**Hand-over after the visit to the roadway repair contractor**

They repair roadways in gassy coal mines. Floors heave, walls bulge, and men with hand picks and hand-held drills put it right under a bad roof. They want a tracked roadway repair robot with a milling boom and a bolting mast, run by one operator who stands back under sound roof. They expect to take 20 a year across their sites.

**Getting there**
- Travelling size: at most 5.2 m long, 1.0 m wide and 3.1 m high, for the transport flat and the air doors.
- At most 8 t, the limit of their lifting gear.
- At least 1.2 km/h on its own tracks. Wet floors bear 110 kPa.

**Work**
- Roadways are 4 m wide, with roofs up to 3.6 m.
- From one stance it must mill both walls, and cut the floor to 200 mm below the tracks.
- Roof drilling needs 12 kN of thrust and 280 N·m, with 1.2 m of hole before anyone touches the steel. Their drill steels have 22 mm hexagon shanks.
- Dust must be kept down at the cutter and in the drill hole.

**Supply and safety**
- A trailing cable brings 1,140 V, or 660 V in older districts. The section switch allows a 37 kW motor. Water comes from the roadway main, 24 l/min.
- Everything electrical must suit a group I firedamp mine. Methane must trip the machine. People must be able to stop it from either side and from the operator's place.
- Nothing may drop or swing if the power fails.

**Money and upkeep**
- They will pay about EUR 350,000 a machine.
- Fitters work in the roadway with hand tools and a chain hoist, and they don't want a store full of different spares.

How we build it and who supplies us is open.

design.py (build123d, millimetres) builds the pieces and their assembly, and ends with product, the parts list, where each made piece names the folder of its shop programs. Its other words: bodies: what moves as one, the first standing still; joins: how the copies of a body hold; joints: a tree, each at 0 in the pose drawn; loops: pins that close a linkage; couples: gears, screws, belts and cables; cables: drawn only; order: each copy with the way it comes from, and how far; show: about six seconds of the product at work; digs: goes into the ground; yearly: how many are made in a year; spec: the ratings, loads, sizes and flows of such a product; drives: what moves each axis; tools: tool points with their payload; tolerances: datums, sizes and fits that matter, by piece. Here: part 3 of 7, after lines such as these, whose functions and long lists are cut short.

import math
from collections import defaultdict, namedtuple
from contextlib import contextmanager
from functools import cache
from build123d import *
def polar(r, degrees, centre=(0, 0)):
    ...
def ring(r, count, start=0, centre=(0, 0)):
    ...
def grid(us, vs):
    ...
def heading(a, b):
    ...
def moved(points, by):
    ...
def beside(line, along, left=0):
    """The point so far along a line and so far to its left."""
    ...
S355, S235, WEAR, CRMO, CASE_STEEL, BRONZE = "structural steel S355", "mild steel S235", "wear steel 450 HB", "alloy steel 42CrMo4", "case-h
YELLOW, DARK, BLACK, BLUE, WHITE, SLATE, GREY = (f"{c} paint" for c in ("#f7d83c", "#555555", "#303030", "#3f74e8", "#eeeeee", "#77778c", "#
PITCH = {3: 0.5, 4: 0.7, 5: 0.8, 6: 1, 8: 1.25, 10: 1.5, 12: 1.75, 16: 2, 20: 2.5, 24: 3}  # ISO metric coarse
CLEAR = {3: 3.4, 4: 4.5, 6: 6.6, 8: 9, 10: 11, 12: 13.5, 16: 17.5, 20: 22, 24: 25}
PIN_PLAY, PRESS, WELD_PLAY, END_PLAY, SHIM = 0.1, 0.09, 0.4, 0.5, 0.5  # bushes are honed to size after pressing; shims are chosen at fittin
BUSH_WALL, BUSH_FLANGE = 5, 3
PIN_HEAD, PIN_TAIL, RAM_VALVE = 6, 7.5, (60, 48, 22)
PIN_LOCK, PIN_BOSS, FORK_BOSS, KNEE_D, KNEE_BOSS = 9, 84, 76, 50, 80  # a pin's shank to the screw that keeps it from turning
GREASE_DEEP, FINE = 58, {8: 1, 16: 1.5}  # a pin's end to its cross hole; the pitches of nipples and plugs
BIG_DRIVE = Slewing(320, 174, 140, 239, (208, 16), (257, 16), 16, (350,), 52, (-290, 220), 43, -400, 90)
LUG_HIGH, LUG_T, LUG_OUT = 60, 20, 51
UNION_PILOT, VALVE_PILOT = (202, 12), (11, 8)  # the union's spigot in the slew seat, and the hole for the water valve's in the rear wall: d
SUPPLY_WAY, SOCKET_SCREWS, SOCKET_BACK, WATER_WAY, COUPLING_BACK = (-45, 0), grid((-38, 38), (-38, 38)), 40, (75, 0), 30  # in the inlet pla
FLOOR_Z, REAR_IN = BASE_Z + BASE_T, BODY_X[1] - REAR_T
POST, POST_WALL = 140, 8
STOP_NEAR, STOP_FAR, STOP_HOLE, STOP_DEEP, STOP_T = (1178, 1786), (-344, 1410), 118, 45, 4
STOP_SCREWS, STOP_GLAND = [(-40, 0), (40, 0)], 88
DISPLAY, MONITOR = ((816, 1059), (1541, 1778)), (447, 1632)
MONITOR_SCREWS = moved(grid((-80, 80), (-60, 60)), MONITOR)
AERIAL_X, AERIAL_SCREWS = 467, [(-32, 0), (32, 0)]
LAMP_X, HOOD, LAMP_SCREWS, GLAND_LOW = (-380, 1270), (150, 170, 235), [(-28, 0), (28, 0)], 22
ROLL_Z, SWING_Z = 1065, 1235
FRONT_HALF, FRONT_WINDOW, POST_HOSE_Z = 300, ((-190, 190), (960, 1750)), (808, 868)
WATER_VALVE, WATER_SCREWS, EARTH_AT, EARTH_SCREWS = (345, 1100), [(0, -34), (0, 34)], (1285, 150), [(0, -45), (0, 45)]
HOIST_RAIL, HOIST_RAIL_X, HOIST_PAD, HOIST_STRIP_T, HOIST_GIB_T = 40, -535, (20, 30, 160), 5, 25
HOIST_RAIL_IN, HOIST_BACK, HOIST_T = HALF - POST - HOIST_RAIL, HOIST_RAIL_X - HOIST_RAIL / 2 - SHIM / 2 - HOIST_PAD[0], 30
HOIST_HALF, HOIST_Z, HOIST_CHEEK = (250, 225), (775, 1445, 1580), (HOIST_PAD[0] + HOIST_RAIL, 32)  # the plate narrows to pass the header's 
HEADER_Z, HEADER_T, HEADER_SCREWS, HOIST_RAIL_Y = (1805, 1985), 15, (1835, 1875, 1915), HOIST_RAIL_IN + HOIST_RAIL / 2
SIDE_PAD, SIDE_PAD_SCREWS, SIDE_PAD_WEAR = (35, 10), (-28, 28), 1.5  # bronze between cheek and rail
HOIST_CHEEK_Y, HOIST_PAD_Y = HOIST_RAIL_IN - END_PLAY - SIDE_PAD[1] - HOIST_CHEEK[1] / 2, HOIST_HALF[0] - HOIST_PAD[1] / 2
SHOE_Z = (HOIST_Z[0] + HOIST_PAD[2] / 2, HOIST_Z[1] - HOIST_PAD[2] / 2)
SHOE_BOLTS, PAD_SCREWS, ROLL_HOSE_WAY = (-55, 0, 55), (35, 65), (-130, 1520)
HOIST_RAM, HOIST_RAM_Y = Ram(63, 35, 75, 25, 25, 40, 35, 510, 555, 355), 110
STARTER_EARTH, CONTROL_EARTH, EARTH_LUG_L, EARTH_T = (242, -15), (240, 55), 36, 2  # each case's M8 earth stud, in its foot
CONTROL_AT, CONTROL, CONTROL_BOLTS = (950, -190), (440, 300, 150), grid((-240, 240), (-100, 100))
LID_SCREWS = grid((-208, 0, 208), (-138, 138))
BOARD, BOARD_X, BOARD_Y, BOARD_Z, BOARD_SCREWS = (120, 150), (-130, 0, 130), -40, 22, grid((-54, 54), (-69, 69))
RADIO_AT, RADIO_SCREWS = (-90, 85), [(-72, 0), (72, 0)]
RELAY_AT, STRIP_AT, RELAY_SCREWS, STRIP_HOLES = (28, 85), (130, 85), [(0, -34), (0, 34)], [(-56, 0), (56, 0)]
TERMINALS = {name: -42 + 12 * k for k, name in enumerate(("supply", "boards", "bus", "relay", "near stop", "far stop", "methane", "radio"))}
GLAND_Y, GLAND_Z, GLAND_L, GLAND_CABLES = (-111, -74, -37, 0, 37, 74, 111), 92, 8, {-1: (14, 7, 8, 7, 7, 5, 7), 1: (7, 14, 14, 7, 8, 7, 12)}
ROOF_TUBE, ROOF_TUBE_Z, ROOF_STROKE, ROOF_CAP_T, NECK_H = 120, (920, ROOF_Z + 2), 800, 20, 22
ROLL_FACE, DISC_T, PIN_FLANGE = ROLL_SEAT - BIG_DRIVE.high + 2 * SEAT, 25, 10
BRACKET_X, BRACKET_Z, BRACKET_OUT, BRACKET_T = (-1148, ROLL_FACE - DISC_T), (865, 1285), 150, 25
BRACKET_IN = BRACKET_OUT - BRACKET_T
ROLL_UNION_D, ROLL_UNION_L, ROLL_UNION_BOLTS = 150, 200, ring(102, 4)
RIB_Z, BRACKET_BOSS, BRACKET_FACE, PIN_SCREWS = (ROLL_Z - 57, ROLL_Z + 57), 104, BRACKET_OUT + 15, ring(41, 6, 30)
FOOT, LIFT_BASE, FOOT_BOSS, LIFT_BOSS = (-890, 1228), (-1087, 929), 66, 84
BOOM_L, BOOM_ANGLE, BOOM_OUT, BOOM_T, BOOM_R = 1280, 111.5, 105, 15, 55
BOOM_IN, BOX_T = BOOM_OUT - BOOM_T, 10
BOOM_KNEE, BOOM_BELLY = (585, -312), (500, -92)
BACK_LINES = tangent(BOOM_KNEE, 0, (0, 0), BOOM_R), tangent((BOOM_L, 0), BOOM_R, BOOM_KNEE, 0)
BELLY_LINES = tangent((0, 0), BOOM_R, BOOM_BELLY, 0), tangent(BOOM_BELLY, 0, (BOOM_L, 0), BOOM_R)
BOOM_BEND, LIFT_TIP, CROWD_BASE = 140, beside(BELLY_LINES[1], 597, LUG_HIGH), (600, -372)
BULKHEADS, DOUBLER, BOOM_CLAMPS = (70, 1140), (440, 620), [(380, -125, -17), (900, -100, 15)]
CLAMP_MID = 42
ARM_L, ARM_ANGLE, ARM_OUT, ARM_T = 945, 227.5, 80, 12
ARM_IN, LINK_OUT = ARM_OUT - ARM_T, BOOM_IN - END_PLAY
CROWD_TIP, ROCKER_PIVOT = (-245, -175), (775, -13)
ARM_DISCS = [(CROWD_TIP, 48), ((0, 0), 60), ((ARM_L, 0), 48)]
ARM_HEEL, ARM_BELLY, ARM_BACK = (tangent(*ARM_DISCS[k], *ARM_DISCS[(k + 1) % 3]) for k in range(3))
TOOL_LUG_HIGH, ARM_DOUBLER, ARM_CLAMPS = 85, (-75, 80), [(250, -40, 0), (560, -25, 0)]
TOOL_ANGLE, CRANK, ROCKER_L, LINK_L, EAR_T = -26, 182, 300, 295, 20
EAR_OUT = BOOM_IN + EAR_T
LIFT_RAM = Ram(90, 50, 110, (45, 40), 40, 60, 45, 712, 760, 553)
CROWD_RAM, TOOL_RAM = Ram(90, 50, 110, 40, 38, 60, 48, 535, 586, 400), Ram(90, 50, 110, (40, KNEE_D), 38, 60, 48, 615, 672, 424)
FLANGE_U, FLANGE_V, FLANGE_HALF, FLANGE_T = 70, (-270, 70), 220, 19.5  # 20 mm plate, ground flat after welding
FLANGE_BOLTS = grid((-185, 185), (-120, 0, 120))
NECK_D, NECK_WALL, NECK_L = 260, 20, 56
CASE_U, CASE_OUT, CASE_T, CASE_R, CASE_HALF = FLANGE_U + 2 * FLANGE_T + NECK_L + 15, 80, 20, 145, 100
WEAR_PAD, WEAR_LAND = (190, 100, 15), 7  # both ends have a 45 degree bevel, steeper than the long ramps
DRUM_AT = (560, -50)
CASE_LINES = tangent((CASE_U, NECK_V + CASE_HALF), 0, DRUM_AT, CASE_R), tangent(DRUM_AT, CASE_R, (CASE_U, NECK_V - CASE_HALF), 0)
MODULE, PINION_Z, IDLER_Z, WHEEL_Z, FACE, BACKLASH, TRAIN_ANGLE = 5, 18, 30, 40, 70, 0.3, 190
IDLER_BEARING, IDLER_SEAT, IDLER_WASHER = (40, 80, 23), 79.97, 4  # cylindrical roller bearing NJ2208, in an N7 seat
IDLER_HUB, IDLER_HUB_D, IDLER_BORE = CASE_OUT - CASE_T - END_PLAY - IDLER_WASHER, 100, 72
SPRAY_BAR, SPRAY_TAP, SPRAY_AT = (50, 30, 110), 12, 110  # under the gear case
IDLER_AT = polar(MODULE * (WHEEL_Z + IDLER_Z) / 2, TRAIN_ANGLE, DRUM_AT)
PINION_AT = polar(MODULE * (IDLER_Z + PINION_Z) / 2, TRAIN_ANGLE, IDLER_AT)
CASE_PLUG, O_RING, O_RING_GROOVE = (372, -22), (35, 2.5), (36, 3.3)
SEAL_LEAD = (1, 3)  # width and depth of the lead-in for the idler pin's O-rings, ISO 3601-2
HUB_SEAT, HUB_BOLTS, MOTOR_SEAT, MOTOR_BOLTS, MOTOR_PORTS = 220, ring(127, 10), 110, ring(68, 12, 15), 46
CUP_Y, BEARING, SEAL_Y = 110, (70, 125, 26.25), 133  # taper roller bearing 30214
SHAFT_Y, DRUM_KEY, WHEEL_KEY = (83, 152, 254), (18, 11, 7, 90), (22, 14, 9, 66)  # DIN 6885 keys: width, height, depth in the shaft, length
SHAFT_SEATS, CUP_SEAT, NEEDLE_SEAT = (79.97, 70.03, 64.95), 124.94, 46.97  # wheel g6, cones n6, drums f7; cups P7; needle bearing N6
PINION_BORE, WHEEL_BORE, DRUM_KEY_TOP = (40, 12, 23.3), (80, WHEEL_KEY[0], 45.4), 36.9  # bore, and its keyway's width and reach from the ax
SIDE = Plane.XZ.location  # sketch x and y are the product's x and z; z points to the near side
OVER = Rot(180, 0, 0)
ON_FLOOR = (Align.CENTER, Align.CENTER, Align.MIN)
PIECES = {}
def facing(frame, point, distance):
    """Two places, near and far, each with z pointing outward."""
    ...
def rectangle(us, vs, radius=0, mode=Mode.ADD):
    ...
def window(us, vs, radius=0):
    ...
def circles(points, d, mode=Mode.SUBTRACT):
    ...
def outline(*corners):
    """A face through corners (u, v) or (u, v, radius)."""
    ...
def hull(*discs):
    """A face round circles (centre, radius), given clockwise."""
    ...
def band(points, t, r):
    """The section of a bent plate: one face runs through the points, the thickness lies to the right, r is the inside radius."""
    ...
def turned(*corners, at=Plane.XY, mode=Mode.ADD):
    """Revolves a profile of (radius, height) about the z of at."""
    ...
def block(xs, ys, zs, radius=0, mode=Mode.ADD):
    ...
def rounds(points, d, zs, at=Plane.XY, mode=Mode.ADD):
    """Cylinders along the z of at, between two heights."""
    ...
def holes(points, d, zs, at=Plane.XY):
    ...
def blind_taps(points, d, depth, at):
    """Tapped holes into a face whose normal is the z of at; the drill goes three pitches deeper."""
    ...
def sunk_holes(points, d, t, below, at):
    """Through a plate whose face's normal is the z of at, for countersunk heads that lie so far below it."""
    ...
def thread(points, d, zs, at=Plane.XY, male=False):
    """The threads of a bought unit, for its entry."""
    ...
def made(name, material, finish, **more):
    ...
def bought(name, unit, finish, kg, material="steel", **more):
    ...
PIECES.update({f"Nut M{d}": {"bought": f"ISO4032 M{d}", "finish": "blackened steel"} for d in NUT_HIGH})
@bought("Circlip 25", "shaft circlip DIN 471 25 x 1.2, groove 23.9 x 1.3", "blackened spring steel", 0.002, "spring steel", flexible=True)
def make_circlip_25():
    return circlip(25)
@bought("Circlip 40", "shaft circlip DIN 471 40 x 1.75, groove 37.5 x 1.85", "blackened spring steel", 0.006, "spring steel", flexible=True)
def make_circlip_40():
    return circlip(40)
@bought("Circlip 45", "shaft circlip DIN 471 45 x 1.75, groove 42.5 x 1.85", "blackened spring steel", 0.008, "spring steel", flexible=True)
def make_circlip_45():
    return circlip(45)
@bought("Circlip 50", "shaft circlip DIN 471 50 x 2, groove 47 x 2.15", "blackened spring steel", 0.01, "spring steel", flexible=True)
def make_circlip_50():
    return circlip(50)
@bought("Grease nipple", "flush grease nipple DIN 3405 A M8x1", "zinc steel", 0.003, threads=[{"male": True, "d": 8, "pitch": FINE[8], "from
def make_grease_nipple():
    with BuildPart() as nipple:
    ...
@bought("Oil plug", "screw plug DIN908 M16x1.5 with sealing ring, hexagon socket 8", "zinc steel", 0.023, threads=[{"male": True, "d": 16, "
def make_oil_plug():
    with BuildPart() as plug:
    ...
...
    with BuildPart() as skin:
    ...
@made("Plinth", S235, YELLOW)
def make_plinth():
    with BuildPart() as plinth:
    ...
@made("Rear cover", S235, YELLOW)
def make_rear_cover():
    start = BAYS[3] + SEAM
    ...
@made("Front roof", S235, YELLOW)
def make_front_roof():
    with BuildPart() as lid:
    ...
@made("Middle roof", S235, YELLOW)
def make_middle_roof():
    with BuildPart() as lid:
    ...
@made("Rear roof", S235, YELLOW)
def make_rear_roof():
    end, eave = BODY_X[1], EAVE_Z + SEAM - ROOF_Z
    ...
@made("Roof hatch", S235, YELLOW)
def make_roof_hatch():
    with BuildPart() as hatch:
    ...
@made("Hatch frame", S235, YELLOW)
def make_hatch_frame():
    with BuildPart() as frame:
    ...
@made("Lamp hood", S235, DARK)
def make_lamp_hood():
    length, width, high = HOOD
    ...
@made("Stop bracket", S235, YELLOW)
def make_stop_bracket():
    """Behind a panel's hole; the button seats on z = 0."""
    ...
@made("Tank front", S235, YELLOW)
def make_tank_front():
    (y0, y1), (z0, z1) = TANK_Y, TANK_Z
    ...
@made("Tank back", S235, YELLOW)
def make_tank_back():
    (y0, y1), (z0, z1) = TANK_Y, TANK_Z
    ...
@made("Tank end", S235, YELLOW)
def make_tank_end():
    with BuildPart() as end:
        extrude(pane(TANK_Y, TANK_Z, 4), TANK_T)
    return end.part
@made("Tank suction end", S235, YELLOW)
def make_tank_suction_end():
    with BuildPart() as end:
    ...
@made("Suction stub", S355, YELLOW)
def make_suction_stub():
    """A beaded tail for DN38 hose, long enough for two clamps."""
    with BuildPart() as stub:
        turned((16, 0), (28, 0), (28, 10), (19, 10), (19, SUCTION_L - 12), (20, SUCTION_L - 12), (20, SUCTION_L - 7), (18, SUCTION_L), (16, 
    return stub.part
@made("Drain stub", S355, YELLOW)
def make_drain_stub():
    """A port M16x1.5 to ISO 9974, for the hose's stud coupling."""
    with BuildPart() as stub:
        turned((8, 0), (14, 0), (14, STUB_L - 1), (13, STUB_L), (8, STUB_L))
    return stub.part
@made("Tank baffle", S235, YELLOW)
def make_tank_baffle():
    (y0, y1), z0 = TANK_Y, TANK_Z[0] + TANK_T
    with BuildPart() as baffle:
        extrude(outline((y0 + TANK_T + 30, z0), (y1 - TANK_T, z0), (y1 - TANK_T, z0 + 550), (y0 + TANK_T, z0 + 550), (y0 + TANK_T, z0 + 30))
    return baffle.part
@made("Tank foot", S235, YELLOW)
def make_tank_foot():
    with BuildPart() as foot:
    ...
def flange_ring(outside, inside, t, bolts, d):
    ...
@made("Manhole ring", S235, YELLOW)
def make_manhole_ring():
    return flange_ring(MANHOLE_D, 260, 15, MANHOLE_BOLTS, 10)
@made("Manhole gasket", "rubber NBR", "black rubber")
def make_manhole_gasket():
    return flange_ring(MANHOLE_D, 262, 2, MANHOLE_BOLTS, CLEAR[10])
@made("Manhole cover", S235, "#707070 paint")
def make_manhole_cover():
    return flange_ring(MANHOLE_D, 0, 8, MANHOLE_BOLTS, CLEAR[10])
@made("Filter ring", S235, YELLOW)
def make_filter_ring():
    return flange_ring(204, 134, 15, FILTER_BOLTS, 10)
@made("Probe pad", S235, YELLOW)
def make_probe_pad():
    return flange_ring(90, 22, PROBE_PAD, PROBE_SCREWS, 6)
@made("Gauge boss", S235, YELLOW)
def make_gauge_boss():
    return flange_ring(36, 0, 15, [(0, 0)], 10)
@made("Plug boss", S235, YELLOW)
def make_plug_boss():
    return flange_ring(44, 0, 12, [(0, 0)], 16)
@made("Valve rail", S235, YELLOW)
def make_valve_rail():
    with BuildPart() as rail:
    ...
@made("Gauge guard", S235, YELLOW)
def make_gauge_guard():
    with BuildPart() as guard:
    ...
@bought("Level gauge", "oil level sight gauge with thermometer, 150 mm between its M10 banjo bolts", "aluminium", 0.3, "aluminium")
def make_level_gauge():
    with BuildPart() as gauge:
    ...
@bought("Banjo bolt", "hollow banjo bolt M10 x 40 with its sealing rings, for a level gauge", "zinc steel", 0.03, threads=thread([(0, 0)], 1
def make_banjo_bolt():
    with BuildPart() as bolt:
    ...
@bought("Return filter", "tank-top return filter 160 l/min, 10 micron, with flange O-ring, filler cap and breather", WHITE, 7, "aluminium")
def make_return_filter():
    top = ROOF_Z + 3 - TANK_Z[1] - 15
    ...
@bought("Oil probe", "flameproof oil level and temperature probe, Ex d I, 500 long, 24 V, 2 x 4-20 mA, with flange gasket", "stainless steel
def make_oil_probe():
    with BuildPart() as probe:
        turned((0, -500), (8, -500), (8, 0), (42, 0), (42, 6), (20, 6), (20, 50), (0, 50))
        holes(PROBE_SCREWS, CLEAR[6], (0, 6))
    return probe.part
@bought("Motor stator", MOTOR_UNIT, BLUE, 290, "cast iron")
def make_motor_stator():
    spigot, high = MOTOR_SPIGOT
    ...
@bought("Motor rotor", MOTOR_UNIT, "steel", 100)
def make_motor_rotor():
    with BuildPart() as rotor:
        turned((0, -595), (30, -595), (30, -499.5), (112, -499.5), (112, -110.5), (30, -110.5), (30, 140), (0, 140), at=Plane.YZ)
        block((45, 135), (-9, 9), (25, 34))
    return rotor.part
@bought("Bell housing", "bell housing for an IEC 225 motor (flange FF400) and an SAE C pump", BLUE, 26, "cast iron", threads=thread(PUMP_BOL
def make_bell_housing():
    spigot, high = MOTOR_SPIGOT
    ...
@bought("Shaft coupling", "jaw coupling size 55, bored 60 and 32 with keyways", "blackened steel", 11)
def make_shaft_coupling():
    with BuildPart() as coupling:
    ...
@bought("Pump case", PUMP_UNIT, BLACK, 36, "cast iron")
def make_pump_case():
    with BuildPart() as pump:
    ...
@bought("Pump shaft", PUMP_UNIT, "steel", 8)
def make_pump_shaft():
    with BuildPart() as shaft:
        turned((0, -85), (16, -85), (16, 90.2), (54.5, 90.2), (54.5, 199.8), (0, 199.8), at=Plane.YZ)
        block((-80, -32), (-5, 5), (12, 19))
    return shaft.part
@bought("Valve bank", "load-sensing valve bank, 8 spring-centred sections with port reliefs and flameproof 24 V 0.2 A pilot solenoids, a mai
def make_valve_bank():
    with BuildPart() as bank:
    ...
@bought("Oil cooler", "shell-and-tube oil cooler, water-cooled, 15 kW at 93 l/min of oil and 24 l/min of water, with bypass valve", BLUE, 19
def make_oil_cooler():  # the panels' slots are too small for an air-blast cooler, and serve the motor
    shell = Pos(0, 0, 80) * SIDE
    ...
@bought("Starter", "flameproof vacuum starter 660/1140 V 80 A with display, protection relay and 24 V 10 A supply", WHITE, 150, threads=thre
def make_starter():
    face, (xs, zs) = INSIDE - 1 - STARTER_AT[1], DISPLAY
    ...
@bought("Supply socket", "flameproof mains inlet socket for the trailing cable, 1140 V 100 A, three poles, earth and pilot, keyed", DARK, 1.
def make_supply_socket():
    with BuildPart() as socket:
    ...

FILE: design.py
@bought("Earth bar", "copper earth bar 20 x 10 x 110 with three terminals", "copper", 0.2, "copper")
def make_earth_bar():
    with BuildPart() as bar:
        block((-10, 10), (-55, 55), (0, 10))
        rounds(grid([0], (-22, 0, 22)), 12, (10, 22))
        holes(EARTH_SCREWS, CLEAR[8], (0, 10))
    return bar.part


@bought("Earth lug", "tinned copper ring cable lug, 16 mm2, for an M8 earth stud", "zinc steel", 0.008, "copper")
def make_earth_lug():
    with BuildPart() as lug:
        block((-8, EARTH_LUG_L - 18), (-7.5, 7.5), (0, EARTH_T), 4)
        rounds([(0, 4.6)], 9, (EARTH_LUG_L - 24, EARTH_LUG_L), Plane.YZ)
        holes([(0, 0)], 8.4, (0, EARTH_T))
    return lug.part


@bought("Earth washer", "wedge-locking washer pair for M8, 8.7 x 13.5 x 2", "zinc steel", 0.001)
def make_earth_washer():
    return flange_ring(13.5, 8.7, EARTH_T, [], 0)


@bought("Water coupling", "flanged bulkhead water coupling DN10 with cock and strainer", "stainless steel", 0.5, "stainless steel 304")
def make_water_coupling():
    with BuildPart() as coupling:
        block((-18, 18), (-44, 44), (0, 8), 6)
        rounds([(0, 0)], 32, (0, 50))
        rounds([(0, 0)], 21, (-COUPLING_BACK, 70))
        holes([(0, 0)], 10, (-COUPLING_BACK, 70))
        holes(WATER_SCREWS, CLEAR[8], (0, 8))
    return coupling.part


@bought("Water valve", "flameproof 3/2 solenoid valve DN10, 24 V 0.4 A, on a block with an inlet and two ports for a cooler", "brass", 1.1, "brass")
def make_water_valve():
    pilot, deep = VALVE_PILOT[0] / 2 - 0.2, VALVE_PILOT[1] / 2
    with BuildPart() as valve:
        block((-18, 18), (-44, 44), (0, 8), 6)
        block((-18, 18), (-20, 20), (0, 80), 4)
        turned((0, 0), (pilot, 0), (pilot, 1 - deep), (pilot - 1, -deep), (0, -deep))
        holes(WATER_SCREWS, CLEAR[8], (0, 8))
    return valve.part


def board_posts():
    return [p for x in BOARD_X for p in moved(BOARD_SCREWS, (x, BOARD_Y))]


def unit_taps():
    return moved(RADIO_SCREWS, RADIO_AT) + moved(RELAY_SCREWS, RELAY_AT) + moved(STRIP_HOLES, STRIP_AT)


CONTROL_UNIT = "flameproof enclosure 440 x 300 x 150 with bolted lid and fourteen cable glands"


@bought("Control box", CONTROL_UNIT, WHITE, 32, threads=thread(LID_SCREWS, 8, (CONTROL[2], CONTROL[2] - 20)) + thread(board_posts(), 3, (BOARD_Z, BOARD_Z - 10)) + thread(unit_taps(), 4, (10, 1))
        + thread([CONTROL_EARTH], 8, (10, 0)))
def make_control_box():
    x, y, high = CONTROL[0] / 2, CONTROL[1] / 2, CONTROL[2]
    with BuildPart() as box:
        block((-x - 36, x + 36), (-120, 120), (0, 10))
        block((-x, x), (-y, y), (0, high), 12)
        block((10 - x, x - 10), (10 - y, y - 10), (10, high - 25), 4, Mode.SUBTRACT)
        block((24 - x, x - 24), (24 - y, y - 24), (10, high), 4, Mode.SUBTRACT)
        rounds(board_posts(), 7, (10, BOARD_Z))
        holes(board_posts(), 3, (BOARD_Z - 10, BOARD_Z))
        holes(unit_taps(), 4, (1, 10))
        holes(LID_SCREWS, 8, (high - 20, high))
        holes(CONTROL_BOLTS, CLEAR[10], (0, 10))
        holes([CONTROL_EARTH], 8, (0, 10))
        for side, cables in GLAND_CABLES.items():
            for at, d in zip(grid(GLAND_Y, [GLAND_Z]), cables):
                rounds([at], d + 14, (side * x, side * (x + GLAND_L)), Plane.YZ)
                holes([at], d + 0.5, (0, side * (x + GLAND_L)), Plane.YZ)
    return box.part


@bought("Control box lid", CONTROL_UNIT, WHITE, 10)
def make_control_box_lid():
    with BuildPart() as lid:
        with BuildSketch():
            RectangleRounded(*CONTROL[:2], 12)
            circles(LID_SCREWS, CLEAR[8])
        extrude(amount=10)
    return lid.part


@made("Driver board", "FR4", "green")
def make_driver_board():
    with BuildPart() as board:
        with BuildSketch():
            Rectangle(*BOARD)
            circles(BOARD_SCREWS, 3.2)
        extrude(amount=1.6)
    return board.part


@bought("Radio receiver", "radio remote control receiver, 24 V 3 W, RS-485, with stop relay", "black plastic", 0.4, "ABS")
def make_radio_receiver():
    with BuildPart() as radio:
        block((-80, 80), (-20, 20), (0, 4))
        block((-62, 62), (-32, 32), (0, 45), 6)
        holes(RADIO_SCREWS, CLEAR[4], (0, 4))
    return radio.part


@bought("Safety relay", "emergency stop safety relay, 24 V, two channels, 4 force-guided NO contacts of 6 A, on a screw-mount foot", "yellow plastic", 0.25, "PA6")
def make_safety_relay():
    with BuildPart() as relay:
        block((-10, 10), (-40, 40), (0, 4))
        block((-22.5, 22.5), (-28, 28), (0, 60), 3)
        holes(RELAY_SCREWS, CLEAR[4], (0, 4))
    return relay.part


@bought("Terminal strip", "terminal strip, 8 groups of four-deck terminals, 4 mm2, 32 A, with bridges", "grey plastic", 0.3, "PA6")
def make_terminal_strip():
    with BuildPart() as terminals:
        block((-62, 62), (-10, 10), (0, 4))
        block((-49, 49), (-30, 30), (0, 40))
        for x in TERMINALS.values():
            block((x - 5, x + 5), (-30, 30), (40, 45))
        holes(STRIP_HOLES, CLEAR[4], (0, 4))
    return terminals.part


@bought("Aerial", "low-profile radio aerial 433 MHz with intrinsically safe coupler", "grey plastic", 0.05, "ABS")
def make_aerial():
    with BuildPart() as aerial:
        with BuildSketch():
            SlotOverall(84, 22)
            circles(AERIAL_SCREWS, CLEAR[6])
        extrude(amount=4)
        turned((0, 0), (22, 0), (22, 12), (14, 20), (0, 20))
        rounds([(0, 0)], 16, (-GLAND_LOW, 0))
    return aerial.part

PIECES["Lock nut"] = {"bought": "ISO7040 M6", "finish": "zinc steel"}


def make_lock_nut():
    with BuildPart() as nut:
        with BuildSketch():
            RegularPolygon(5, 6, major_radius=False)
        extrude(amount=5.2)
        rounds([(0, 0)], 9.4, (5.2, 7))
        holes([(0, 0)], 6, (0, 7))
    return nut.part


@bought("Lamp gland", "flameproof cable gland M16x1.5 for 6 to 9 mm cable", "nickel", 0.04, "brass", threads=[{"male": True, "d": 16, "pitch": FINE[16], "from": [0, 0, -10], "to": [0, 0, 0]}])
def make_lamp_gland():
    with BuildPart() as gland:
        with BuildSketch():
            RegularPolygon(10, 6, major_radius=False)
        extrude(amount=GLAND_LOW)
        rounds([(0, 0)], 16, (-10, 0))
        holes([(0, 0)], 8.5, (-10, GLAND_LOW))
    return gland.part


@bought("Methane monitor", "flameproof methane monitor, Ex d I, steel case with gland and sintered flame arrestor, display, 4-20 mA and trip relay, 24 V 2 W", "#b01010 paint", 4.5, "stainless steel 304", threads=thread(moved(MONITOR_SCREWS, [-v for v in MONITOR]), 8, (0, -14)))
def make_methane_monitor():
    with BuildPart() as monitor:
        block((-94, 94), (-90, 90), (-14, 0), 8)
        block((-60, 60), (-85, 85), (-60, 0), 8)
        block((-51, 51), (-78, 78), (0, 5), 6)
        block((-38, 38), (15, 60), (2, 5), 3, Mode.SUBTRACT)
        holes(ring(28, 6, 0, (0, -35)), 7, (0, 5))
        holes(moved(MONITOR_SCREWS, [-v for v in MONITOR]), 8, (-14, 0))
    return monitor.part


@bought("Work lamp", "flameproof LED work lamp 24 V 18 W with wire guard", WHITE, 3, "aluminium", threads=thread(LAMP_SCREWS, 8, (0, 14)) + [{"male": False, "d": 16, "pitch": FINE[16], "from": [0, 0, 0], "to": [0, 0, 12]}])
def make_work_lamp():
    """It shines along +x."""
    axis = Plane.YZ.location * Pos(0, HOOD[2] - HOOD[1] / 2 - 5)
    with BuildPart() as lamp:
        block((-42, 42), (-26, 26), (0, 16), 8)
        rounds([(0, 0)], 36, (0, 100))
        turned((0, -62), (48, -62), (60, -45), (60, 35), (70, 38), (70, 72), (63, 72), (63, 52), (0, 58), at=axis)
        with BuildSketch(Plane(axis).offset(66)):
            with GridLocations(44, 0, 2, 1):
                Rectangle(5, 126)
            with GridLocations(0, 44, 1, 2):
                Rectangle(126, 5)
        extrude(amount=5)
        holes(LAMP_SCREWS, 8, (0, 14))
        holes([(0, 0)], 16, (0, 12))
    return lamp.part


STOP_UNIT = "flameproof emergency stop station, Ex d I, cast steel case with gland, 60 mm head, twist release, 2 NC"


@bought("Stop button body", STOP_UNIT, "blackened steel", 0.08, "stainless steel 304", threads=[{"male": True, "d": 22, "pitch": 1.5, "from": [0, 0, -13], "to": [0, 0, -0.5]}])
def make_stop_button_body():
    with BuildPart() as body:
        turned((0, -13), (11, -13), (11, 0), (15, 0), (15, 11), (9.1, 11), (9.1, -1), (0, -1))
    return body.part


@bought("Stop button head", STOP_UNIT, "red plastic", 0.04, "pa6")
def make_stop_button_head():
    with BuildPart() as head:
        turned((0, 6), (9, 6), (9, 24), (30, 24), (30, 46, 9), (0, 46))
    return head.part


@bought("Stop button case", STOP_UNIT, YELLOW, 2.4, "cast steel", threads=[{"male": False, "d": 22, "pitch": 1.5, "from": [0, 0, -13], "to": [0, 0, -STOP_T]}] + thread(STOP_SCREWS, 6, (-STOP_T, -STOP_T - 14)))
def make_stop_button_case():
    with BuildPart() as case:
        block((-50, 50), (-36, 36), (-68, -STOP_T), 8)
        rounds([(0, 0)], 24, (-STOP_GLAND, -68))
        block((-30, 30), (-27, 27), (-58, -13), 4, Mode.SUBTRACT)
        holes([(0, 0)], 22, (-13, -STOP_T))
        holes([(0, 0)], 7, (-STOP_GLAND, -58))
        holes(STOP_SCREWS, 6, (-STOP_T - 14, -STOP_T))
    return case.part


@bought("Stop button contacts", STOP_UNIT, "grey plastic", 0.03, "pa6")
def make_stop_button_contacts():
    with BuildPart() as contacts:
        block((-15, 15), (-15, 15), (-19, -13), 2)
        block((-10, 10), (-19, 19), (-47, -19))
    return contacts.part


# ---------------------------------------------------------------- roof jacks

ROOF_RAM_UNIT = "hydraulic cylinder 50/35 x 800, foot-mounted, with check valve and both ports on stalks at its foot, 210 bar"
ROOF_RAM_TOP = ROOF_TUBE_Z[1] - FLOOR_Z


@bought("Roof jack barrel", ROOF_RAM_UNIT, BLUE, 11, threads=thread([(0, 0)], 16, (0, 28)))
def make_roof_jack_barrel():
    top = ROOF_RAM_TOP - 30
    with BuildPart() as barrel:
        turned((8, 0), (30, 0), (30, top), (17.55, top), (17.55, top - 60), (25, top - 60), (25, top - 90 - ROOF_STROKE), (0, top - 90 - ROOF_STROKE), (0, 28), (8, 28))
        rounds([(0, z - FLOOR_Z) for z in POST_HOSE_Z], 18, (26, 60), Plane.YZ)  # the hoses' nuts lie in the post's holes
    return barrel.part


@bought("Roof jack rod", ROOF_RAM_UNIT, "chrome", 7, threads=thread([(0, 0)], 20, (ROOF_RAM_TOP, ROOF_RAM_TOP - 35)))
def make_roof_jack_rod():
    low = ROOF_RAM_TOP - 120 - ROOF_STROKE
    with BuildPart() as rod:
        turned((0, low), (24.95, low), (24.95, low + 30), (17.5, low + 30), (17.5, ROOF_RAM_TOP), (10, ROOF_RAM_TOP), (10, ROOF_RAM_TOP - 35), (0, ROOF_RAM_TOP - 35))
    return rod.part


@made("Roof jack tube", S355, BLUE)
def make_roof_jack_tube():
    return box_section(ROOF_TUBE, ROOF_TUBE, POST_WALL, ROOF_TUBE_Z[1] - ROOF_TUBE_Z[0])


@made("Roof jack guide", S355, BLUE)
def make_roof_jack_guide():
    with BuildPart() as guide:
        with BuildSketch():
            RectangleRounded(size := POST - 2 * POST_WALL - 2, size, 12)
            Circle(33, mode=Mode.SUBTRACT)
        extrude(amount=20)
    return guide.part


@made("Roof jack cap", S355, BLUE)
def make_roof_jack_cap():
    with BuildPart() as cap:
        with BuildSketch():
            RectangleRounded(ROOF_TUBE + 6, ROOF_TUBE + 6, 10)
            circles([(0, 0)], CLEAR[20])
        extrude(amount=ROOF_CAP_T)
    return cap.part


@bought("Roof jack neck", "ball stud D45 for a swivel foot, M20 x 50, hardened", BLUE, 0.7, threads=thread([(0, 0)], 20, (-50, -10), male=True))
def make_roof_jack_neck():
    with BuildPart() as neck:
        with BuildSketch():
            RegularPolygon(20.5, 6, major_radius=False)
        extrude(amount=NECK_H - 9)
        rounds([(0, 0)], 20, (-50, 0))
        ball_end(Pos(0, 0, NECK_H))
    return neck.part


# ================================================================ hoist

@made("Hoist plate", S355, YELLOW)
def make_hoist_plate():
    (wide, narrow), (low, step, top) = HOIST_HALF, HOIST_Z
    half = [(wide, low), (wide, step), (narrow, step + wide - narrow), (narrow, top)]
    with BuildPart() as plate:
        with BuildSketch():
            add(outline(*half, *[(-y, z) for y, z in half[::-1]]))
            circles([(0, ROLL_Z)], ROLL_UNION_D + 2)
            circles(moved(ROLL_UNION_BOLTS, (0, ROLL_Z)), 12)
            circles(ring(*BIG_DRIVE.base, 0, (0, ROLL_Z)), 16)
            circles([ROLL_HOSE_WAY], 50)
            circles([(side * HOIST_PAD_Y, z + sense * up) for side in (-1, 1) for z, sense in zip(SHOE_Z, (-1, 1)) for up in PAD_SCREWS], CLEAR[8])
        extrude(amount=HOIST_T)
        drive_seat(BIG_DRIVE, Pos(0, ROLL_Z) * OVER)
    return plate.part


@made("Hoist header", S355, YELLOW)
def make_hoist_header():
    with BuildPart() as header:
        with BuildSketch():
            rectangle((-HOIST_RAIL_Y - 18, HOIST_RAIL_Y + 18), HEADER_Z)
            window((ROLL_HOSE_WAY[0] - 30, ROLL_HOSE_WAY[0] + 30), (HEADER_Z[0] - 30, HEADER_Z[0] + 95), 20)  # the roll motor's hoses rise into it
            circles(grid((-HOIST_RAIL_Y, HOIST_RAIL_Y), HEADER_SCREWS), CLEAR[10])
        extrude(amount=HEADER_T)
    return header.part


@made("Hoist cheek", S355, YELLOW)
def make_hoist_cheek():
    deep, wide = HOIST_CHEEK
    with BuildPart() as cheek:
        block((-deep, 0), (-wide / 2, wide / 2), HOIST_Z[:2])
        blind_taps([(0, z + up) for z in SHOE_Z for up in SHOE_BOLTS], 16, 30, Plane.YZ)
        holes([(-HOIST_RAIL / 2, z + up) for z in SHOE_Z for up in SIDE_PAD_SCREWS], 8, (-wide, wide), SIDE)
    return cheek.part


@made("Hoist pad", BRONZE, "bronze")
def make_hoist_pad():
    t, wide, length = HOIST_PAD
    with BuildPart() as pad:
        block((0, t), (-wide / 2, wide / 2), (-length / 2, length / 2))
        holes(grid([0], PAD_SCREWS), 8, (0, t), Plane.YZ)
    return pad.part


@made("Hoist side pad", BRONZE, "bronze")
def make_hoist_side_pad():
    with BuildPart() as pad:
        with BuildSketch():
            Rectangle(SIDE_PAD[0], HOIST_PAD[2])
        extrude(amount=SIDE_PAD[1])
        sunk_holes(grid([0], SIDE_PAD_SCREWS), 8, SIDE_PAD[1], SIDE_PAD_WEAR, Pos(0, 0, SIDE_PAD[1]))
    return pad.part


def shoe_plate(t):
    """About its bolts' line; it overhangs the rail on +x."""
    with BuildPart() as plate:
        with BuildSketch():
            rectangle((-HOIST_CHEEK[1] / 2, HOIST_HALF[0] - HOIST_CHEEK_Y), (-HOIST_PAD[2] / 2, HOIST_PAD[2] / 2))
            circles(grid([0], SHOE_BOLTS), CLEAR[16])
        extrude(amount=t)
    return plate.part


@made("Hoist shim", "steel DC01", "steel")
def make_hoist_shim():
    with BuildPart() as shim:
        with BuildSketch():
            Rectangle(HOIST_CHEEK[1], HOIST_PAD[2])
            circles(grid([0], SHOE_BOLTS), CLEAR[16])
        extrude(amount=SHIM)
    return shim.part


@made("Hoist strip", BRONZE, "bronze")
def make_hoist_strip():
    return shoe_plate(HOIST_STRIP_T)


@made("Hoist gib", S355, YELLOW)
def make_hoist_gib():
    return shoe_plate(HOIST_GIB_T)


@bought("Hoist cylinder barrel", ram_name(HOIST_RAM), BLUE, 7)
def make_hoist_cylinder_barrel():
    return ram_barrel(HOIST_RAM)


@bought("Hoist cylinder rod", ram_name(HOIST_RAM), "chrome", 4.4)
def make_hoist_cylinder_rod():
    return ram_rod(HOIST_RAM)


# ================================================================ boom bracket

@made("Bracket disc", S355, YELLOW)
def make_bracket_disc():
    with BuildPart() as part:
        add(flange_ring(2 * BIG_DRIVE.out[0] + 56, 0, DISC_T, ring(*BIG_DRIVE.out), CLEAR[16]))
        block(*[(-ROLL_UNION_D / 2 - 1, ROLL_UNION_D / 2 + 1)] * 2, (0, DISC_T), 12, Mode.SUBTRACT)  # drives the union's rotor
        drive_seat(BIG_DRIVE, OVER, True)
    return part.part


ROLL_UNION_UNIT = "hydraulic rotary union, 8 oil ways, a drain and a water way, 250 bar"


@bought("Roll union stator", ROLL_UNION_UNIT, "grey steel", 15)
def make_roll_union_stator():
    with BuildPart() as stator:
        turned((0, -HOIST_T - 2), (ROLL_UNION_D / 2, -HOIST_T - 2), (ROLL_UNION_D / 2, 0), (116, 0), (116, 14), (55, 14), (55, 145), (61, 145), (61, 157), (0, 157))
        holes(ROLL_UNION_BOLTS, CLEAR[12], (0, 14))
    return stator.part


@bought("Roll union rotor", ROLL_UNION_UNIT, "grey steel", 14)
def make_roll_union_rotor():
    with BuildPart() as rotor:
        turned((55.05, 15), (72, 15), (72, 170), (0, 170), (0, 157.2), (61.1, 157.2), (61.1, 144.8), (55.05, 144.8))
        block(*[(-ROLL_UNION_D / 2, ROLL_UNION_D / 2)] * 2, (165, ROLL_UNION_L), 12)
    return rotor.part


def bracket_cheek(hose_way):
    (x0, x1), (z0, z1) = BRACKET_X, BRACKET_Z
    with BuildPart() as cheek:
        with BuildSketch():
            add(outline((x1, z0), (x1, z1), (x0, z1, 25), (x0, z0, 60)))
            circles([FOOT], FOOT_BOSS + 1)
            circles([LIFT_BASE], LIFT_BOSS + 1)
            if hose_way:
                window((-1040, -880), (RIB_Z[0] + 18, RIB_Z[1] - 18), 25)
        extrude(amount=BRACKET_T)
    return cheek.part


@made("Near bracket cheek", S355, YELLOW)
def make_near_bracket_cheek():
    return bracket_cheek(False)


@made("Far bracket cheek", S355, YELLOW)
def make_far_bracket_cheek():
    return bracket_cheek(True)


@made("Bracket rib", S355, YELLOW)
def make_bracket_rib():
    with BuildPart() as rib:
        extrude(outline((0, 0), (0, 120), (-15, 120), (-160, 12), (-160, 0)), 20)
    return rib.part

def bracket_boss(d, length, tap):
    """Its collar lies on the cheek and takes the pin's flange."""
    collar, r = BRACKET_OUT - BRACKET_FACE, BRACKET_BOSS / 2
    with BuildPart() as part:
        turned((23.5, 0), (r - 1, 0), (r, -1), (r, collar), (d / 2, collar), (d / 2, 1 - length), (d / 2 - 1, -length), (23.5, -length), (22.5, 1 - length), (22.5, -1))
        holes(PIN_SCREWS, 8, (-tap, 0))
        holes(PIN_SCREWS, 8 - PITCH[8], (collar, 0))
    return part.part


@made("Foot boss", S355, YELLOW)
def make_foot_boss():
    return bracket_boss(FOOT_BOSS, BRACKET_FACE - BRACKET_IN + 1, 15)


@made("Lift boss", S355, YELLOW)
def make_lift_boss():
    return bracket_boss(LIFT_BOSS, BRACKET_FACE - LIFT_RAM.width / 2 - 1, 13)


@made("Bracket pin", CRMO, "steel")
def make_bracket_pin():
    r, length = (45 - PIN_PLAY) / 2, 2 * BRACKET_FACE
    with BuildPart() as part:
        turned((0, -PIN_FLANGE), (BRACKET_BOSS / 2 - 1, -PIN_FLANGE), (BRACKET_BOSS / 2, 1 - PIN_FLANGE), (BRACKET_BOSS / 2, 0), (r, 0), (r, length - 2), (r - 2, length), (0, length))
        holes(PIN_SCREWS, CLEAR[8], (-PIN_FLANGE, 0))
    return greased(part.part, -PIN_FLANGE, length)


# ================================================================ boom, arm and tool linkage

def boom_outline():
    corners = [BELLY_LINES[0][0], (*BOOM_BELLY, BOOM_BEND), BELLY_LINES[1][1], BACK_LINES[1][0], (*BOOM_KNEE, BOOM_BEND + BOX_T), BACK_LINES[0][1]]
    return outline(*corners) + disc((0, 0), 2 * BOOM_R) + disc((BOOM_L, 0), 2 * BOOM_R)


@made("Boom side", S355, YELLOW)
def make_boom_side():
    with BuildPart() as side:
        with BuildSketch():
            add(boom_outline())
            circles([(0, 0)], 84 + WELD_PLAY)
            circles([(BOOM_L, 0)], PIN_BOSS + WELD_PLAY)
        extrude(amount=BOOM_T)
    return side.part


@made("Boom back", S355, YELLOW)
def make_boom_back():
    with BuildPart() as plate:
        extrude(band([beside(BACK_LINES[1], 125), BOOM_KNEE, beside(BACK_LINES[0][::-1], 50)], BOX_T, BOOM_BEND), BOOM_IN, both=True)
    return plate.part


@made("Boom belly", S355, YELLOW)
def make_boom_belly():
    with BuildPart() as plate:
        extrude(band([beside(BELLY_LINES[0], 50), BOOM_BELLY, beside(BELLY_LINES[1][::-1], 125)], BOX_T, BOOM_BEND), BOOM_IN, both=True)
    return plate.part


def bulkhead_line(u):
    """Across the inside of the boom's box."""
    k = u > BOOM_KNEE[0]
    inner = lambda line: [beside(line, along, -BOX_T - 0.3) for along in (0, 100)]
    at = lambda line, x: (x, line[0][1] + (x - line[0][0]) * math.tan(math.radians(heading(*line))))
    belly, back = inner(BELLY_LINES[k]), inner(BACK_LINES[k])
    return (u, min(at(belly, x)[1] for x in (u, u - BOX_T))), (u, max(at(back, x)[1] for x in (u, u - BOX_T)))


@made("Boom foot bulkhead", S355, YELLOW)
def make_boom_foot_bulkhead():
    return plain_plate(round(math.dist(*bulkhead_line(BULKHEADS[0])) - 0.5), 2 * BOOM_IN, BOX_T)


@made("Boom tip bulkhead", S355, YELLOW)
def make_boom_tip_bulkhead():
    return plain_plate(round(math.dist(*bulkhead_line(BULKHEADS[1])) - 0.5), 2 * BOOM_IN, BOX_T)


@made("Boom doubler", S355, YELLOW)
def make_boom_doubler():
    return plain_plate(DOUBLER[1] - DOUBLER[0], 2 * BOOM_IN, 15)  # inside the belly, over the lift cylinder's lugs


@made("Crowd lug", S355, YELLOW)
def make_crowd_lug():
    with BuildPart() as lug:
        with BuildSketch():
            add(hull((beside(BACK_LINES[0], 150), 0), (beside(BACK_LINES[1][::-1], 45, 15), 0), (CROWD_BASE, 40)))
            add(boom_outline(), mode=Mode.SUBTRACT)
            circles([CROWD_BASE], 40)
            circles(lock_spot(40, CROWD_BASE), 8)
        extrude(amount=LUG_T)
    return lug.part


@made("Arm side", S355, YELLOW)
def make_arm_side():
    with BuildPart() as side:
        with BuildSketch():
            add(hull(*ARM_DISCS))
            circles([(0, 0)], 84 + WELD_PLAY)
            circles([(ARM_L, 0), ROCKER_PIVOT], 72 + WELD_PLAY)
            circles([CROWD_TIP], FORK_BOSS + WELD_PLAY)
        extrude(amount=ARM_T)
    return side.part


def shortened(line, start, end):
    return beside(line, start), beside(line, round(math.dist(*line) - end))


ARM_PLATES = {"Arm back": shortened(ARM_BACK, 40, 23), "Arm belly": shortened(ARM_BELLY, 0, 40), "Arm heel": shortened(ARM_HEEL, 130, 0)}


@made("Arm back", S355, YELLOW)
def make_arm_back():
    return plain_plate(math.dist(*ARM_PLATES["Arm back"]), 2 * ARM_IN, ARM_T)


@made("Arm belly", S355, YELLOW)
def make_arm_belly():
    return plain_plate(math.dist(*ARM_PLATES["Arm belly"]), 2 * ARM_IN, 8)


@made("Arm heel", S355, YELLOW)
def make_arm_heel():
    return plain_plate(math.dist(*ARM_PLATES["Arm heel"]), 2 * ARM_IN, 8)


@made("Arm doubler", S355, YELLOW)
def make_arm_doubler():
    return plain_plate(ARM_DOUBLER[1] - ARM_DOUBLER[0], 2 * ARM_IN, 20)  # inside the back, under the tool cylinder's lugs


@made("Tool lug", S355, YELLOW)
def make_tool_lug():
    with BuildPart() as lug:
        extrude(hull(((-35, -TOOL_LUG_HIGH), 0), ((0, 0), 40), ((105, -TOOL_LUG_HIGH), 0)), LUG_T)
        holes([(0, 0)], 40, (0, LUG_T))
        holes(lock_spot(40), 8, (0, LUG_T))
    return lug.part


@made("Hose clamp", S355, YELLOW)
def make_hose_clamp():
    with BuildPart() as clamp:
        with BuildSketch():
            add(outline((-64, 0), (64, 0), (64, 2 * CLAMP_MID, 14), (-64, 2 * CLAMP_MID, 14)))
            window((-53, 53), (11, 2 * CLAMP_MID - 11), 10)
        extrude(amount=10)
    return clamp.part


@made("Bush boss 50", S355, YELLOW)
def make_bush_boss_50():
    return boss(72, 50, 55)


@made("Fork boss", S355, YELLOW)
def make_fork_boss():
    return pin_boss(FORK_BOSS, 40, ARM_OUT - CROWD_RAM.width / 2 - 1)


@made("Bush 40", BRONZE, "bronze")
def make_bush_40():
    return flanged_bush(40, 45)


@made("Arm pin", CRMO, "steel")
def make_arm_pin():
    return greased(headed_pin(45, 2 * EAR_OUT), -PIN_HEAD, 2 * EAR_OUT + PIN_TAIL)


@made("Link pin", CRMO, "steel")
def make_link_pin():
    return greased(headed_pin(40, 2 * EAR_OUT), -PIN_HEAD, 2 * EAR_OUT + PIN_TAIL)


@made("Knee pin", CRMO, "steel")
def make_knee_pin():
    """It takes the cylinder's 134 kN in the middle of its span: 5.1 kN m, 415 MPa."""
    return greased(headed_pin(KNEE_D, 2 * EAR_OUT), -PIN_HEAD, 2 * EAR_OUT + PIN_TAIL)


@made("Knee boss", S355, YELLOW)
def make_knee_boss():
    return boss(KNEE_BOSS, KNEE_D + 2 * BUSH_WALL, 55)


@made("Knee bush", BRONZE, "bronze")
def make_knee_bush():
    return flanged_bush(KNEE_D, 45)


@made("Fork pin", CRMO, "steel")
def make_fork_pin():
    return headed_pin(40, 2 * ARM_OUT)


@made("Rocker", S355, YELLOW)
def make_rocker():
    with BuildPart() as rocker:
        with BuildSketch():
            with BuildLine():
                ThreePointArc((-22, -36), (ROCKER_L / 2, -98), (ROCKER_L + 22, -36))
                Line((ROCKER_L + 22, -36), (ROCKER_L - 20, 18))
                ThreePointArc((ROCKER_L - 20, 18), (ROCKER_L / 2, -18), (20, 18))
                Line((20, 18), (-22, -36))
            make_face()
            circles([(0, 0), (ROCKER_L, 0)], 90, Mode.ADD)
            circles([(0, 0)], 40)
            circles([(ROCKER_L, 0)], KNEE_D)
            circles(lock_spot(40) + lock_spot(KNEE_D, (ROCKER_L, 0)), 8)
        extrude(amount=EAR_T)
    return rocker.part


@made("Link plate", S355, YELLOW)
def make_link_plate():
    with BuildPart() as plate:
        with BuildSketch():
            add(hull(((0, 0), 50), ((LINK_L, 0), 46)))
            circles([(0, 0)], KNEE_BOSS + WELD_PLAY)
            circles([(LINK_L, 0)], 72 + WELD_PLAY)
        extrude(amount=EAR_T)
    return plate.part


@made("Link web", S355, YELLOW)
def make_link_web():
    return plain_plate(LINK_L - 150, 100, 15)


@made("Tool ear", S355, WHITE)
def make_tool_ear():
    with BuildPart() as ear:
        extrude(hull(((0, -CRANK), 42), ((0, 0), 42), ((FLANGE_U, FLANGE_V[1] - 20), 0), ((FLANGE_U, FLANGE_V[0] + 20), 0)), EAR_T)
        holes([(0, 0), (0, -CRANK)], 40, (0, EAR_T))
        holes(lock_spot(40) + lock_spot(40, (0, -CRANK)), 8, (0, EAR_T))
    return ear.part


def tool_flange(d, relief=0):
    half = (FLANGE_V[1] - FLANGE_V[0]) / 2
    with BuildPart() as flange:
        with BuildSketch():
            RectangleRounded(2 * FLANGE_HALF, 2 * half, 12)
            if relief:
                window((-BOOM_IN + 4, BOOM_IN - 4), (half - relief, half + relief), 5)  # for the arm
            circles(FLANGE_BOLTS, d)
        extrude(amount=FLANGE_T)
    return flange.part


@made("Adapter plate", S355, SLATE)
def make_adapter_plate():
    return tool_flange(CLEAR[20], 25)


@bought("Lift cylinder barrel", ram_name(LIFT_RAM), BLUE, 23)
def make_lift_cylinder_barrel():
    return ram_barrel(LIFT_RAM)


@bought("Lift cylinder rod", ram_name(LIFT_RAM), "chrome", 12.5)
def make_lift_cylinder_rod():
    return ram_rod(LIFT_RAM)


@bought("Crowd cylinder barrel", ram_name(CROWD_RAM), BLUE, 16)
def make_crowd_cylinder_barrel():
    return ram_barrel(CROWD_RAM)


@bought("Crowd cylinder rod", ram_name(CROWD_RAM), "chrome", 10)
def make_crowd_cylinder_rod():
    return ram_rod(CROWD_RAM)


@bought("Tool cylinder barrel", ram_name(TOOL_RAM), BLUE, 19)
def make_tool_cylinder_barrel():
    return ram_barrel(TOOL_RAM)


@bought("Tool cylinder rod", ram_name(TOOL_RAM), "chrome", 11)
def make_tool_cylinder_rod():
    return ram_rod(TOOL_RAM)


# ================================================================ cutter

@made("Cutter flange", S355, SLATE)
def make_cutter_flange():
    return tool_flange(20)


@made("Cutter neck", S355, SLATE)
def make_cutter_neck():
    with BuildPart() as neck:
        Cylinder(NECK_D / 2, NECK_L, align=ON_FLOOR)
        holes([(0, 0)], NECK_D - 2 * NECK_WALL, (0, NECK_L))
    return neck.part


@made("Neck disc", S355, SLATE)
def make_neck_disc():
    with BuildPart() as part:
        Cylinder(NECK_D / 2, 15, align=ON_FLOOR)
    return part.part


@made("Gear case side", S355, SLATE)
def make_gear_case_side():
    r, (step, lead) = IDLER_BEARING[0] / 2, SEAL_LEAD
    with BuildPart() as side:
        with BuildSketch():
            add(hull((CASE_LINES[0][0], 0), (DRUM_AT, CASE_R), (CASE_LINES[1][1], 0)))
            circles([DRUM_AT], HUB_SEAT)
            circles([IDLER_AT], 40)
            circles([PINION_AT], MOTOR_SEAT)
            circles([CASE_PLUG], 16)  # fills or drains, as the boom is rolled
            circles(moved(HUB_BOLTS, DRUM_AT), 12)
            circles(moved(MOTOR_BOLTS, PINION_AT), 10)
        extrude(amount=CASE_T)
        turned((0, -lead), (r, -lead), (r + step, 0), (0, 0), at=Pos(*IDLER_AT, CASE_T), mode=Mode.SUBTRACT)  # on both sides it faces the entering pin
    return side.part


@made("Gear case wrap", S355, SLATE)
def make_gear_case_wrap():
    top, bottom = CASE_LINES
    short = max(0, BOX_T * math.tan(math.radians(heading(*bottom[::-1]))))
    with BuildPart() as wrap:
        with BuildSketch():
            with BuildLine():
                ends = []
                for inset in (0, BOX_T):
                    points = beside(top, 0, -inset), beside(top, math.dist(*top), -inset), beside(bottom, 0, -inset), beside(bottom, math.dist(*bottom) - short, -inset)
                    Line(*points[:2])
                    ThreePointArc(points[1], polar(CASE_R - inset, 0, DRUM_AT), points[2])
                    Line(*points[2:])
                    ends.append(points[::3])
                for a, b in zip(*ends):
                    Line(a, b)
            make_face()
        extrude(amount=CASE_OUT - CASE_T, both=True)
    return wrap.part


@made("Case rib", S355, SLATE)
def make_case_rib():
    with BuildPart() as rib:
        extrude(outline((0, 0), (200, 0), (200, 8), (150, 26), (25, 26), (0, 10)), 7.5, both=True)
    return rib.part


@made("Case wear pad", S355, SLATE)
def make_case_wear_pad():
    length, width, thick = WEAR_PAD
    with BuildPart() as pad:
        Box(length, width, thick, align=(Align.MIN, Align.CENTER, Align.MIN))
        chamfer(pad.edges().filter_by(Axis.Y).group_by(Axis.Z)[-1], thick - WEAR_LAND)
    return pad.part


@made("Spray bar", S355, SLATE)
def make_spray_bar():
    """The water comes in on -x, and leaves by a nozzle in each end."""
    long, high, wide = SPRAY_BAR
    with BuildPart() as bar:
        Box(long, high, wide)
        holes([(0, 0)], 16 - FINE[16], (-wide / 2, wide / 2))
        for end in pin_ends(-wide / 2, wide / 2):
            holes([(0, 0)], 16, (-SPRAY_TAP, 0), end)
        holes([(0, 0)], 16 - FINE[16], (-long / 2, 0), Plane.YZ)
        holes([(0, 0)], 16, (-long / 2, SPRAY_TAP - long / 2), Plane.YZ)
    return bar.part


@bought("Spray nozzle", "deflector flat-fan water nozzle M16x1.5, 12 l/min at 10 bar", "brass", 0.04, "brass", threads=[{"male": True, "d": 16, "pitch": FINE[16], "from": [0, 0, -10], "to": [0, 0, 0]}])
def make_spray_nozzle():
    """It throws towards +x."""
    with BuildPart() as nozzle:
        with BuildSketch():
            RegularPolygon(9.5, 6, major_radius=False)
        extrude(amount=7)
        rounds([(0, 0)], 16, (-10, 18))
        block((-2, 10), (-10, 10), (10, 14), mode=Mode.SUBTRACT)
        holes([(0, 0)], 3, (-10, 12))
    return nozzle.part


@made("Pinion cover", S355, SLATE)
def make_pinion_cover():
    """z = 0 lies on the case; the nose carries the needle bearing."""
    nose = FACE / 2 + END_PLAY - CASE_OUT
    with BuildPart() as cover:
        turned((0, 26), (44, 26), (50, 14), (79, 14), (80, 13), (80, 0), (MOTOR_SEAT / 2 - 0.04, 0), (MOTOR_SEAT / 2 - 0.04, -18), (34, -24), (34, nose), (NEEDLE_SEAT / 2, nose), (NEEDLE_SEAT / 2, nose + 21), (21, nose + 21), (21, nose + 26), (0, nose + 26))
        holes(MOTOR_BOLTS, CLEAR[10], (0, 14))
    return cover.part


@bought("Needle bearing", "drawn cup needle bearing HK4020, 40 x 47 x 20", "bright steel", 0.051, "bearing steel 100Cr6")
def make_needle_bearing():
    with BuildPart() as bearing:
        turned((20.02, 0), (23.5, 0), (23.5, 20), (20.02, 20))
    return bearing.part


CUTTER_MOTOR = "orbital hydraulic motor 400 cm3, 1080 Nm, 200 rpm, 40 mm keyed shaft, with case drain"


@bought("Cutter motor case", CUTTER_MOTOR, SLATE, 13, "cast iron")
def make_cutter_motor_case():
    with BuildPart() as case:
        turned((25.05, -16), (MOTOR_SEAT / 2 - 0.04, -16), (MOTOR_SEAT / 2 - 0.04, 0), (80, 0), (80, 14), (55, 14), (55, 165), (50, 170), (0, 170), (0, 130), (40, 130), (40, 60), (25.05, 60))
        block((-55, 55), (-55, -MOTOR_PORTS), (105, 170), mode=Mode.SUBTRACT)  # the ports face the arm
        holes(MOTOR_BOLTS, CLEAR[10], (0, 14))
    return case.part


@bought("Cutter motor shaft", CUTTER_MOTOR, "ground steel", 5)
def make_cutter_motor_shaft():
    shoulder = FACE / 2 - CASE_OUT
    with BuildPart() as shaft:
        turned((0, 129.8), (39.8, 129.8), (39.8, 60.2), (25, 60.2), (25, shoulder), (19.99, shoulder), (19.99, shoulder - FACE - 21), (19, shoulder - FACE - 22), (0, shoulder - FACE - 22))
        block((15, 23), (-5.99, 5.99), (shoulder - FACE + 4, shoulder - 4))
    return shaft.part


def gear_outline(teeth):
    """Involute teeth of 20 degrees on the root fillet that a hob leaves, with a tooth on +x."""
    pitch, slope, nose = MODULE * teeth / 2, math.radians(20), MODULE / 4
    involute = lambda r: math.tan(a := math.acos(min(pitch * math.cos(slope) / r, 1))) - a
    flank = lambda r: (r, (math.pi * MODULE / 2 - BACKLASH) / (2 * pitch) + involute(pitch) - involute(r))
    land = math.pi * MODULE / 4 + BACKLASH / 2 - 1.25 * MODULE * math.tan(slope) - nose * math.tan(math.pi / 4 - slope / 2)

    def fillet_at(t):
        x, y = pitch - MODULE - nose * math.cos(t), MODULE * math.tan(t) + nose * math.sin(t)
        return math.hypot(x, y), math.pi / teeth - math.atan2(y, x) + (MODULE * math.tan(t) - land) / pitch
    root = [fillet_at(math.radians(t)) for t in (0, 20, 40, 52, 62, 70)]
    face = root[-1:] + [flank(root[-1][0] + (pitch + MODULE - root[-1][0]) * (k / 6) ** 1.5) for k in range(1, 7)]
    edges, step = [], 360 / teeth
    for k in range(teeth):
        at = lambda spot, sense, tooth=k: Vector(polar(spot[0], tooth * step + sense * math.degrees(spot[1])))
        edges += [Edge.make_spline([at(spot, sense) for spot in curve]) for sense in (-1, 1) for curve in (root, face)]
        edges.append(Edge.make_three_point_arc(*[at(face[-1], sense) for sense in (-1, 0, 1)]))
        edges.append(Edge.make_three_point_arc(at(root[0], 1), at(root[0], 0, k + 0.5), at(root[0], -1, k + 1)))
    return Face(Wire(edges))


def keyed_gear(teeth, bore, key_width, key_top):
    with BuildPart() as gear:
        extrude(gear_outline(teeth), FACE / 2, both=True)
        holes([(0, 0)], bore, (-FACE, FACE))
        block((0, key_top), (-key_width / 2, key_width / 2), (-FACE, FACE), mode=Mode.SUBTRACT)
    return gear.part


@made("Pinion", CASE_STEEL, "steel")
def make_pinion():
    return keyed_gear(PINION_Z, *PINION_BORE)


@made("Drum wheel", CASE_STEEL, "steel")
def make_drum_wheel():
    return keyed_gear(WHEEL_Z, *WHEEL_BORE)


@made("Idler gear", CASE_STEEL, "steel")
def make_idler_gear():
    with BuildPart() as gear:
        extrude(gear_outline(IDLER_Z), FACE / 2, both=True)
        rounds([(0, 0)], IDLER_HUB_D, (-IDLER_HUB, IDLER_HUB))
        holes([(0, 0)], IDLER_BORE, (-IDLER_HUB, IDLER_HUB))
        for side in (-1, 1):
            holes([(0, 0)], IDLER_SEAT, (side * (IDLER_HUB - IDLER_BEARING[2]), side * IDLER_HUB))
    return gear.part


IDLER_BEARING_UNIT = "cylindrical roller bearing NJ2208 E, 40 x 80 x 23, C 81 kN"  # 23 kN each at 120 rpm: 9000 hours


@bought("Idler outer ring", IDLER_BEARING_UNIT, "ground steel", 0.35, "bearing steel 100Cr6")
def make_idler_outer_ring():
    _, d, wide = IDLER_BEARING
    with BuildPart() as outer:  # with the envelope of its rollers
        turned((24.78, 4), (34, 4), (34, 0), (d / 2, 0, 1), (d / 2, wide, 1), (34, wide), (34, wide - 4), (24.78, wide - 4))
    return outer.part


@bought("Idler inner ring", IDLER_BEARING_UNIT, "ground steel", 0.14, "bearing steel 100Cr6")
def make_idler_inner_ring():
    d, _, wide = IDLER_BEARING
    with BuildPart() as inner:
        turned((d / 2, 0, 1), (24.75, 0), (24.75, wide - 3.95), (27, wide - 3.95), (27, wide), (d / 2, wide, 1))
    return inner.part


@made("Idler washer", S355, "steel")
def make_idler_washer():
    return flange_ring(56, IDLER_BEARING[0] + 0.5, IDLER_WASHER, [], 0)


def pin_seals():
    """How far the O-rings lie from the idler pin's head: in the middle of each side of the case."""
    return CASE_T / 2, 2 * CASE_OUT - CASE_T / 2


@made("Idler pin", CRMO, "steel")
def make_idler_pin():
    d, width = O_RING_GROOVE
    with BuildPart() as pin:
        add(headed_pin(40, 2 * CASE_OUT, False, 0.02))  # g6, for the inner rings
        for z in pin_seals():
            turned((d / 2, z - width / 2), (21, z - width / 2), (21, z + width / 2), (d / 2, z + width / 2), mode=Mode.SUBTRACT)
    return pin.part

PIECES["Pin seal"] = {"bought": "ORING {}x{}".format(*O_RING), "finish": "black rubber", "material": "rubber NBR"}


def make_pin_seal():
    with BuildPart() as seal:
        Torus(sum(O_RING) / 2, O_RING[1] / 2)
    return seal.part


def keyseat(key, radius, middle):
    """On the +x side of a shaft along z."""
    with BuildSketch(Plane.YZ.offset(radius - key[2])) as seat:
        with Locations((0, middle)):
            SlotOverall(key[3], key[0], rotation=90)
    return seat.sketch


@made("Drum shaft", CRMO, "steel")
def make_drum_shaft():
    a, b, end = SHAFT_Y
    wheel, cone, drum = (d / 2 for d in SHAFT_SEATS)
    half = [(wheel, a - 1), (wheel - 1, a), (cone, a), (cone, b - 0.5), (cone - 0.5, b), (drum, b), (drum, end - 1), (drum - 1, end), (0, end)]
    with BuildPart() as shaft:
        turned(*half, *[(r, -z) for r, z in half[::-1]])
        extrude(keyseat(WHEEL_KEY, 40, 0), 20, mode=Mode.SUBTRACT)
        for side, place in zip((1, -1), facing(Pos(), (0, 0), end)):
            for turn in (0, 180):
                extrude(Rot(0, 0, turn) * keyseat(DRUM_KEY, 32.5, side * (b + end) / 2), 20, mode=Mode.SUBTRACT)
            blind_taps([(0, 0)], 16, 35, place)
    return shaft.part


def parallel_key(key):
    with BuildPart() as part:
        extrude(keyseat((key[0] - 0.02, key[1], key[2], key[3] - 0.1), key[2], 0), key[1])
    return part.part


@bought("Wheel key", "parallel key DIN6885 A 22 x 14 x 66, 42CrMo4", "bright steel", 0.15, CRMO)
def make_wheel_key():
    return parallel_key(WHEEL_KEY)


@bought("Drum key", "parallel key DIN6885 A 18 x 11 x 90, steel C45", "bright steel", 0.13, "steel C45")
def make_drum_key():
    return parallel_key(DRUM_KEY)


@made("Wheel spacer", S355, "steel")
def make_wheel_spacer():
    length = CUP_Y - BEARING[2] - FACE / 2
    with BuildPart() as spacer:
        turned((40.1, 0), (47, 0), (47, length - 3), (44, length), (40.1, length))
    return spacer.part


BEARING_UNIT = "taper roller bearing 30214, 70 x 125 x 26.25"


@bought("Bearing cup", BEARING_UNIT, "ground steel", 0.412, "bearing steel 100Cr6")
def make_bearing_cup():
    with BuildPart() as cup:
        turned((51.62, 0), (BEARING[1] / 2, 0, 1.5), (BEARING[1] / 2, 21), (57.64, 21))
    return cup.part
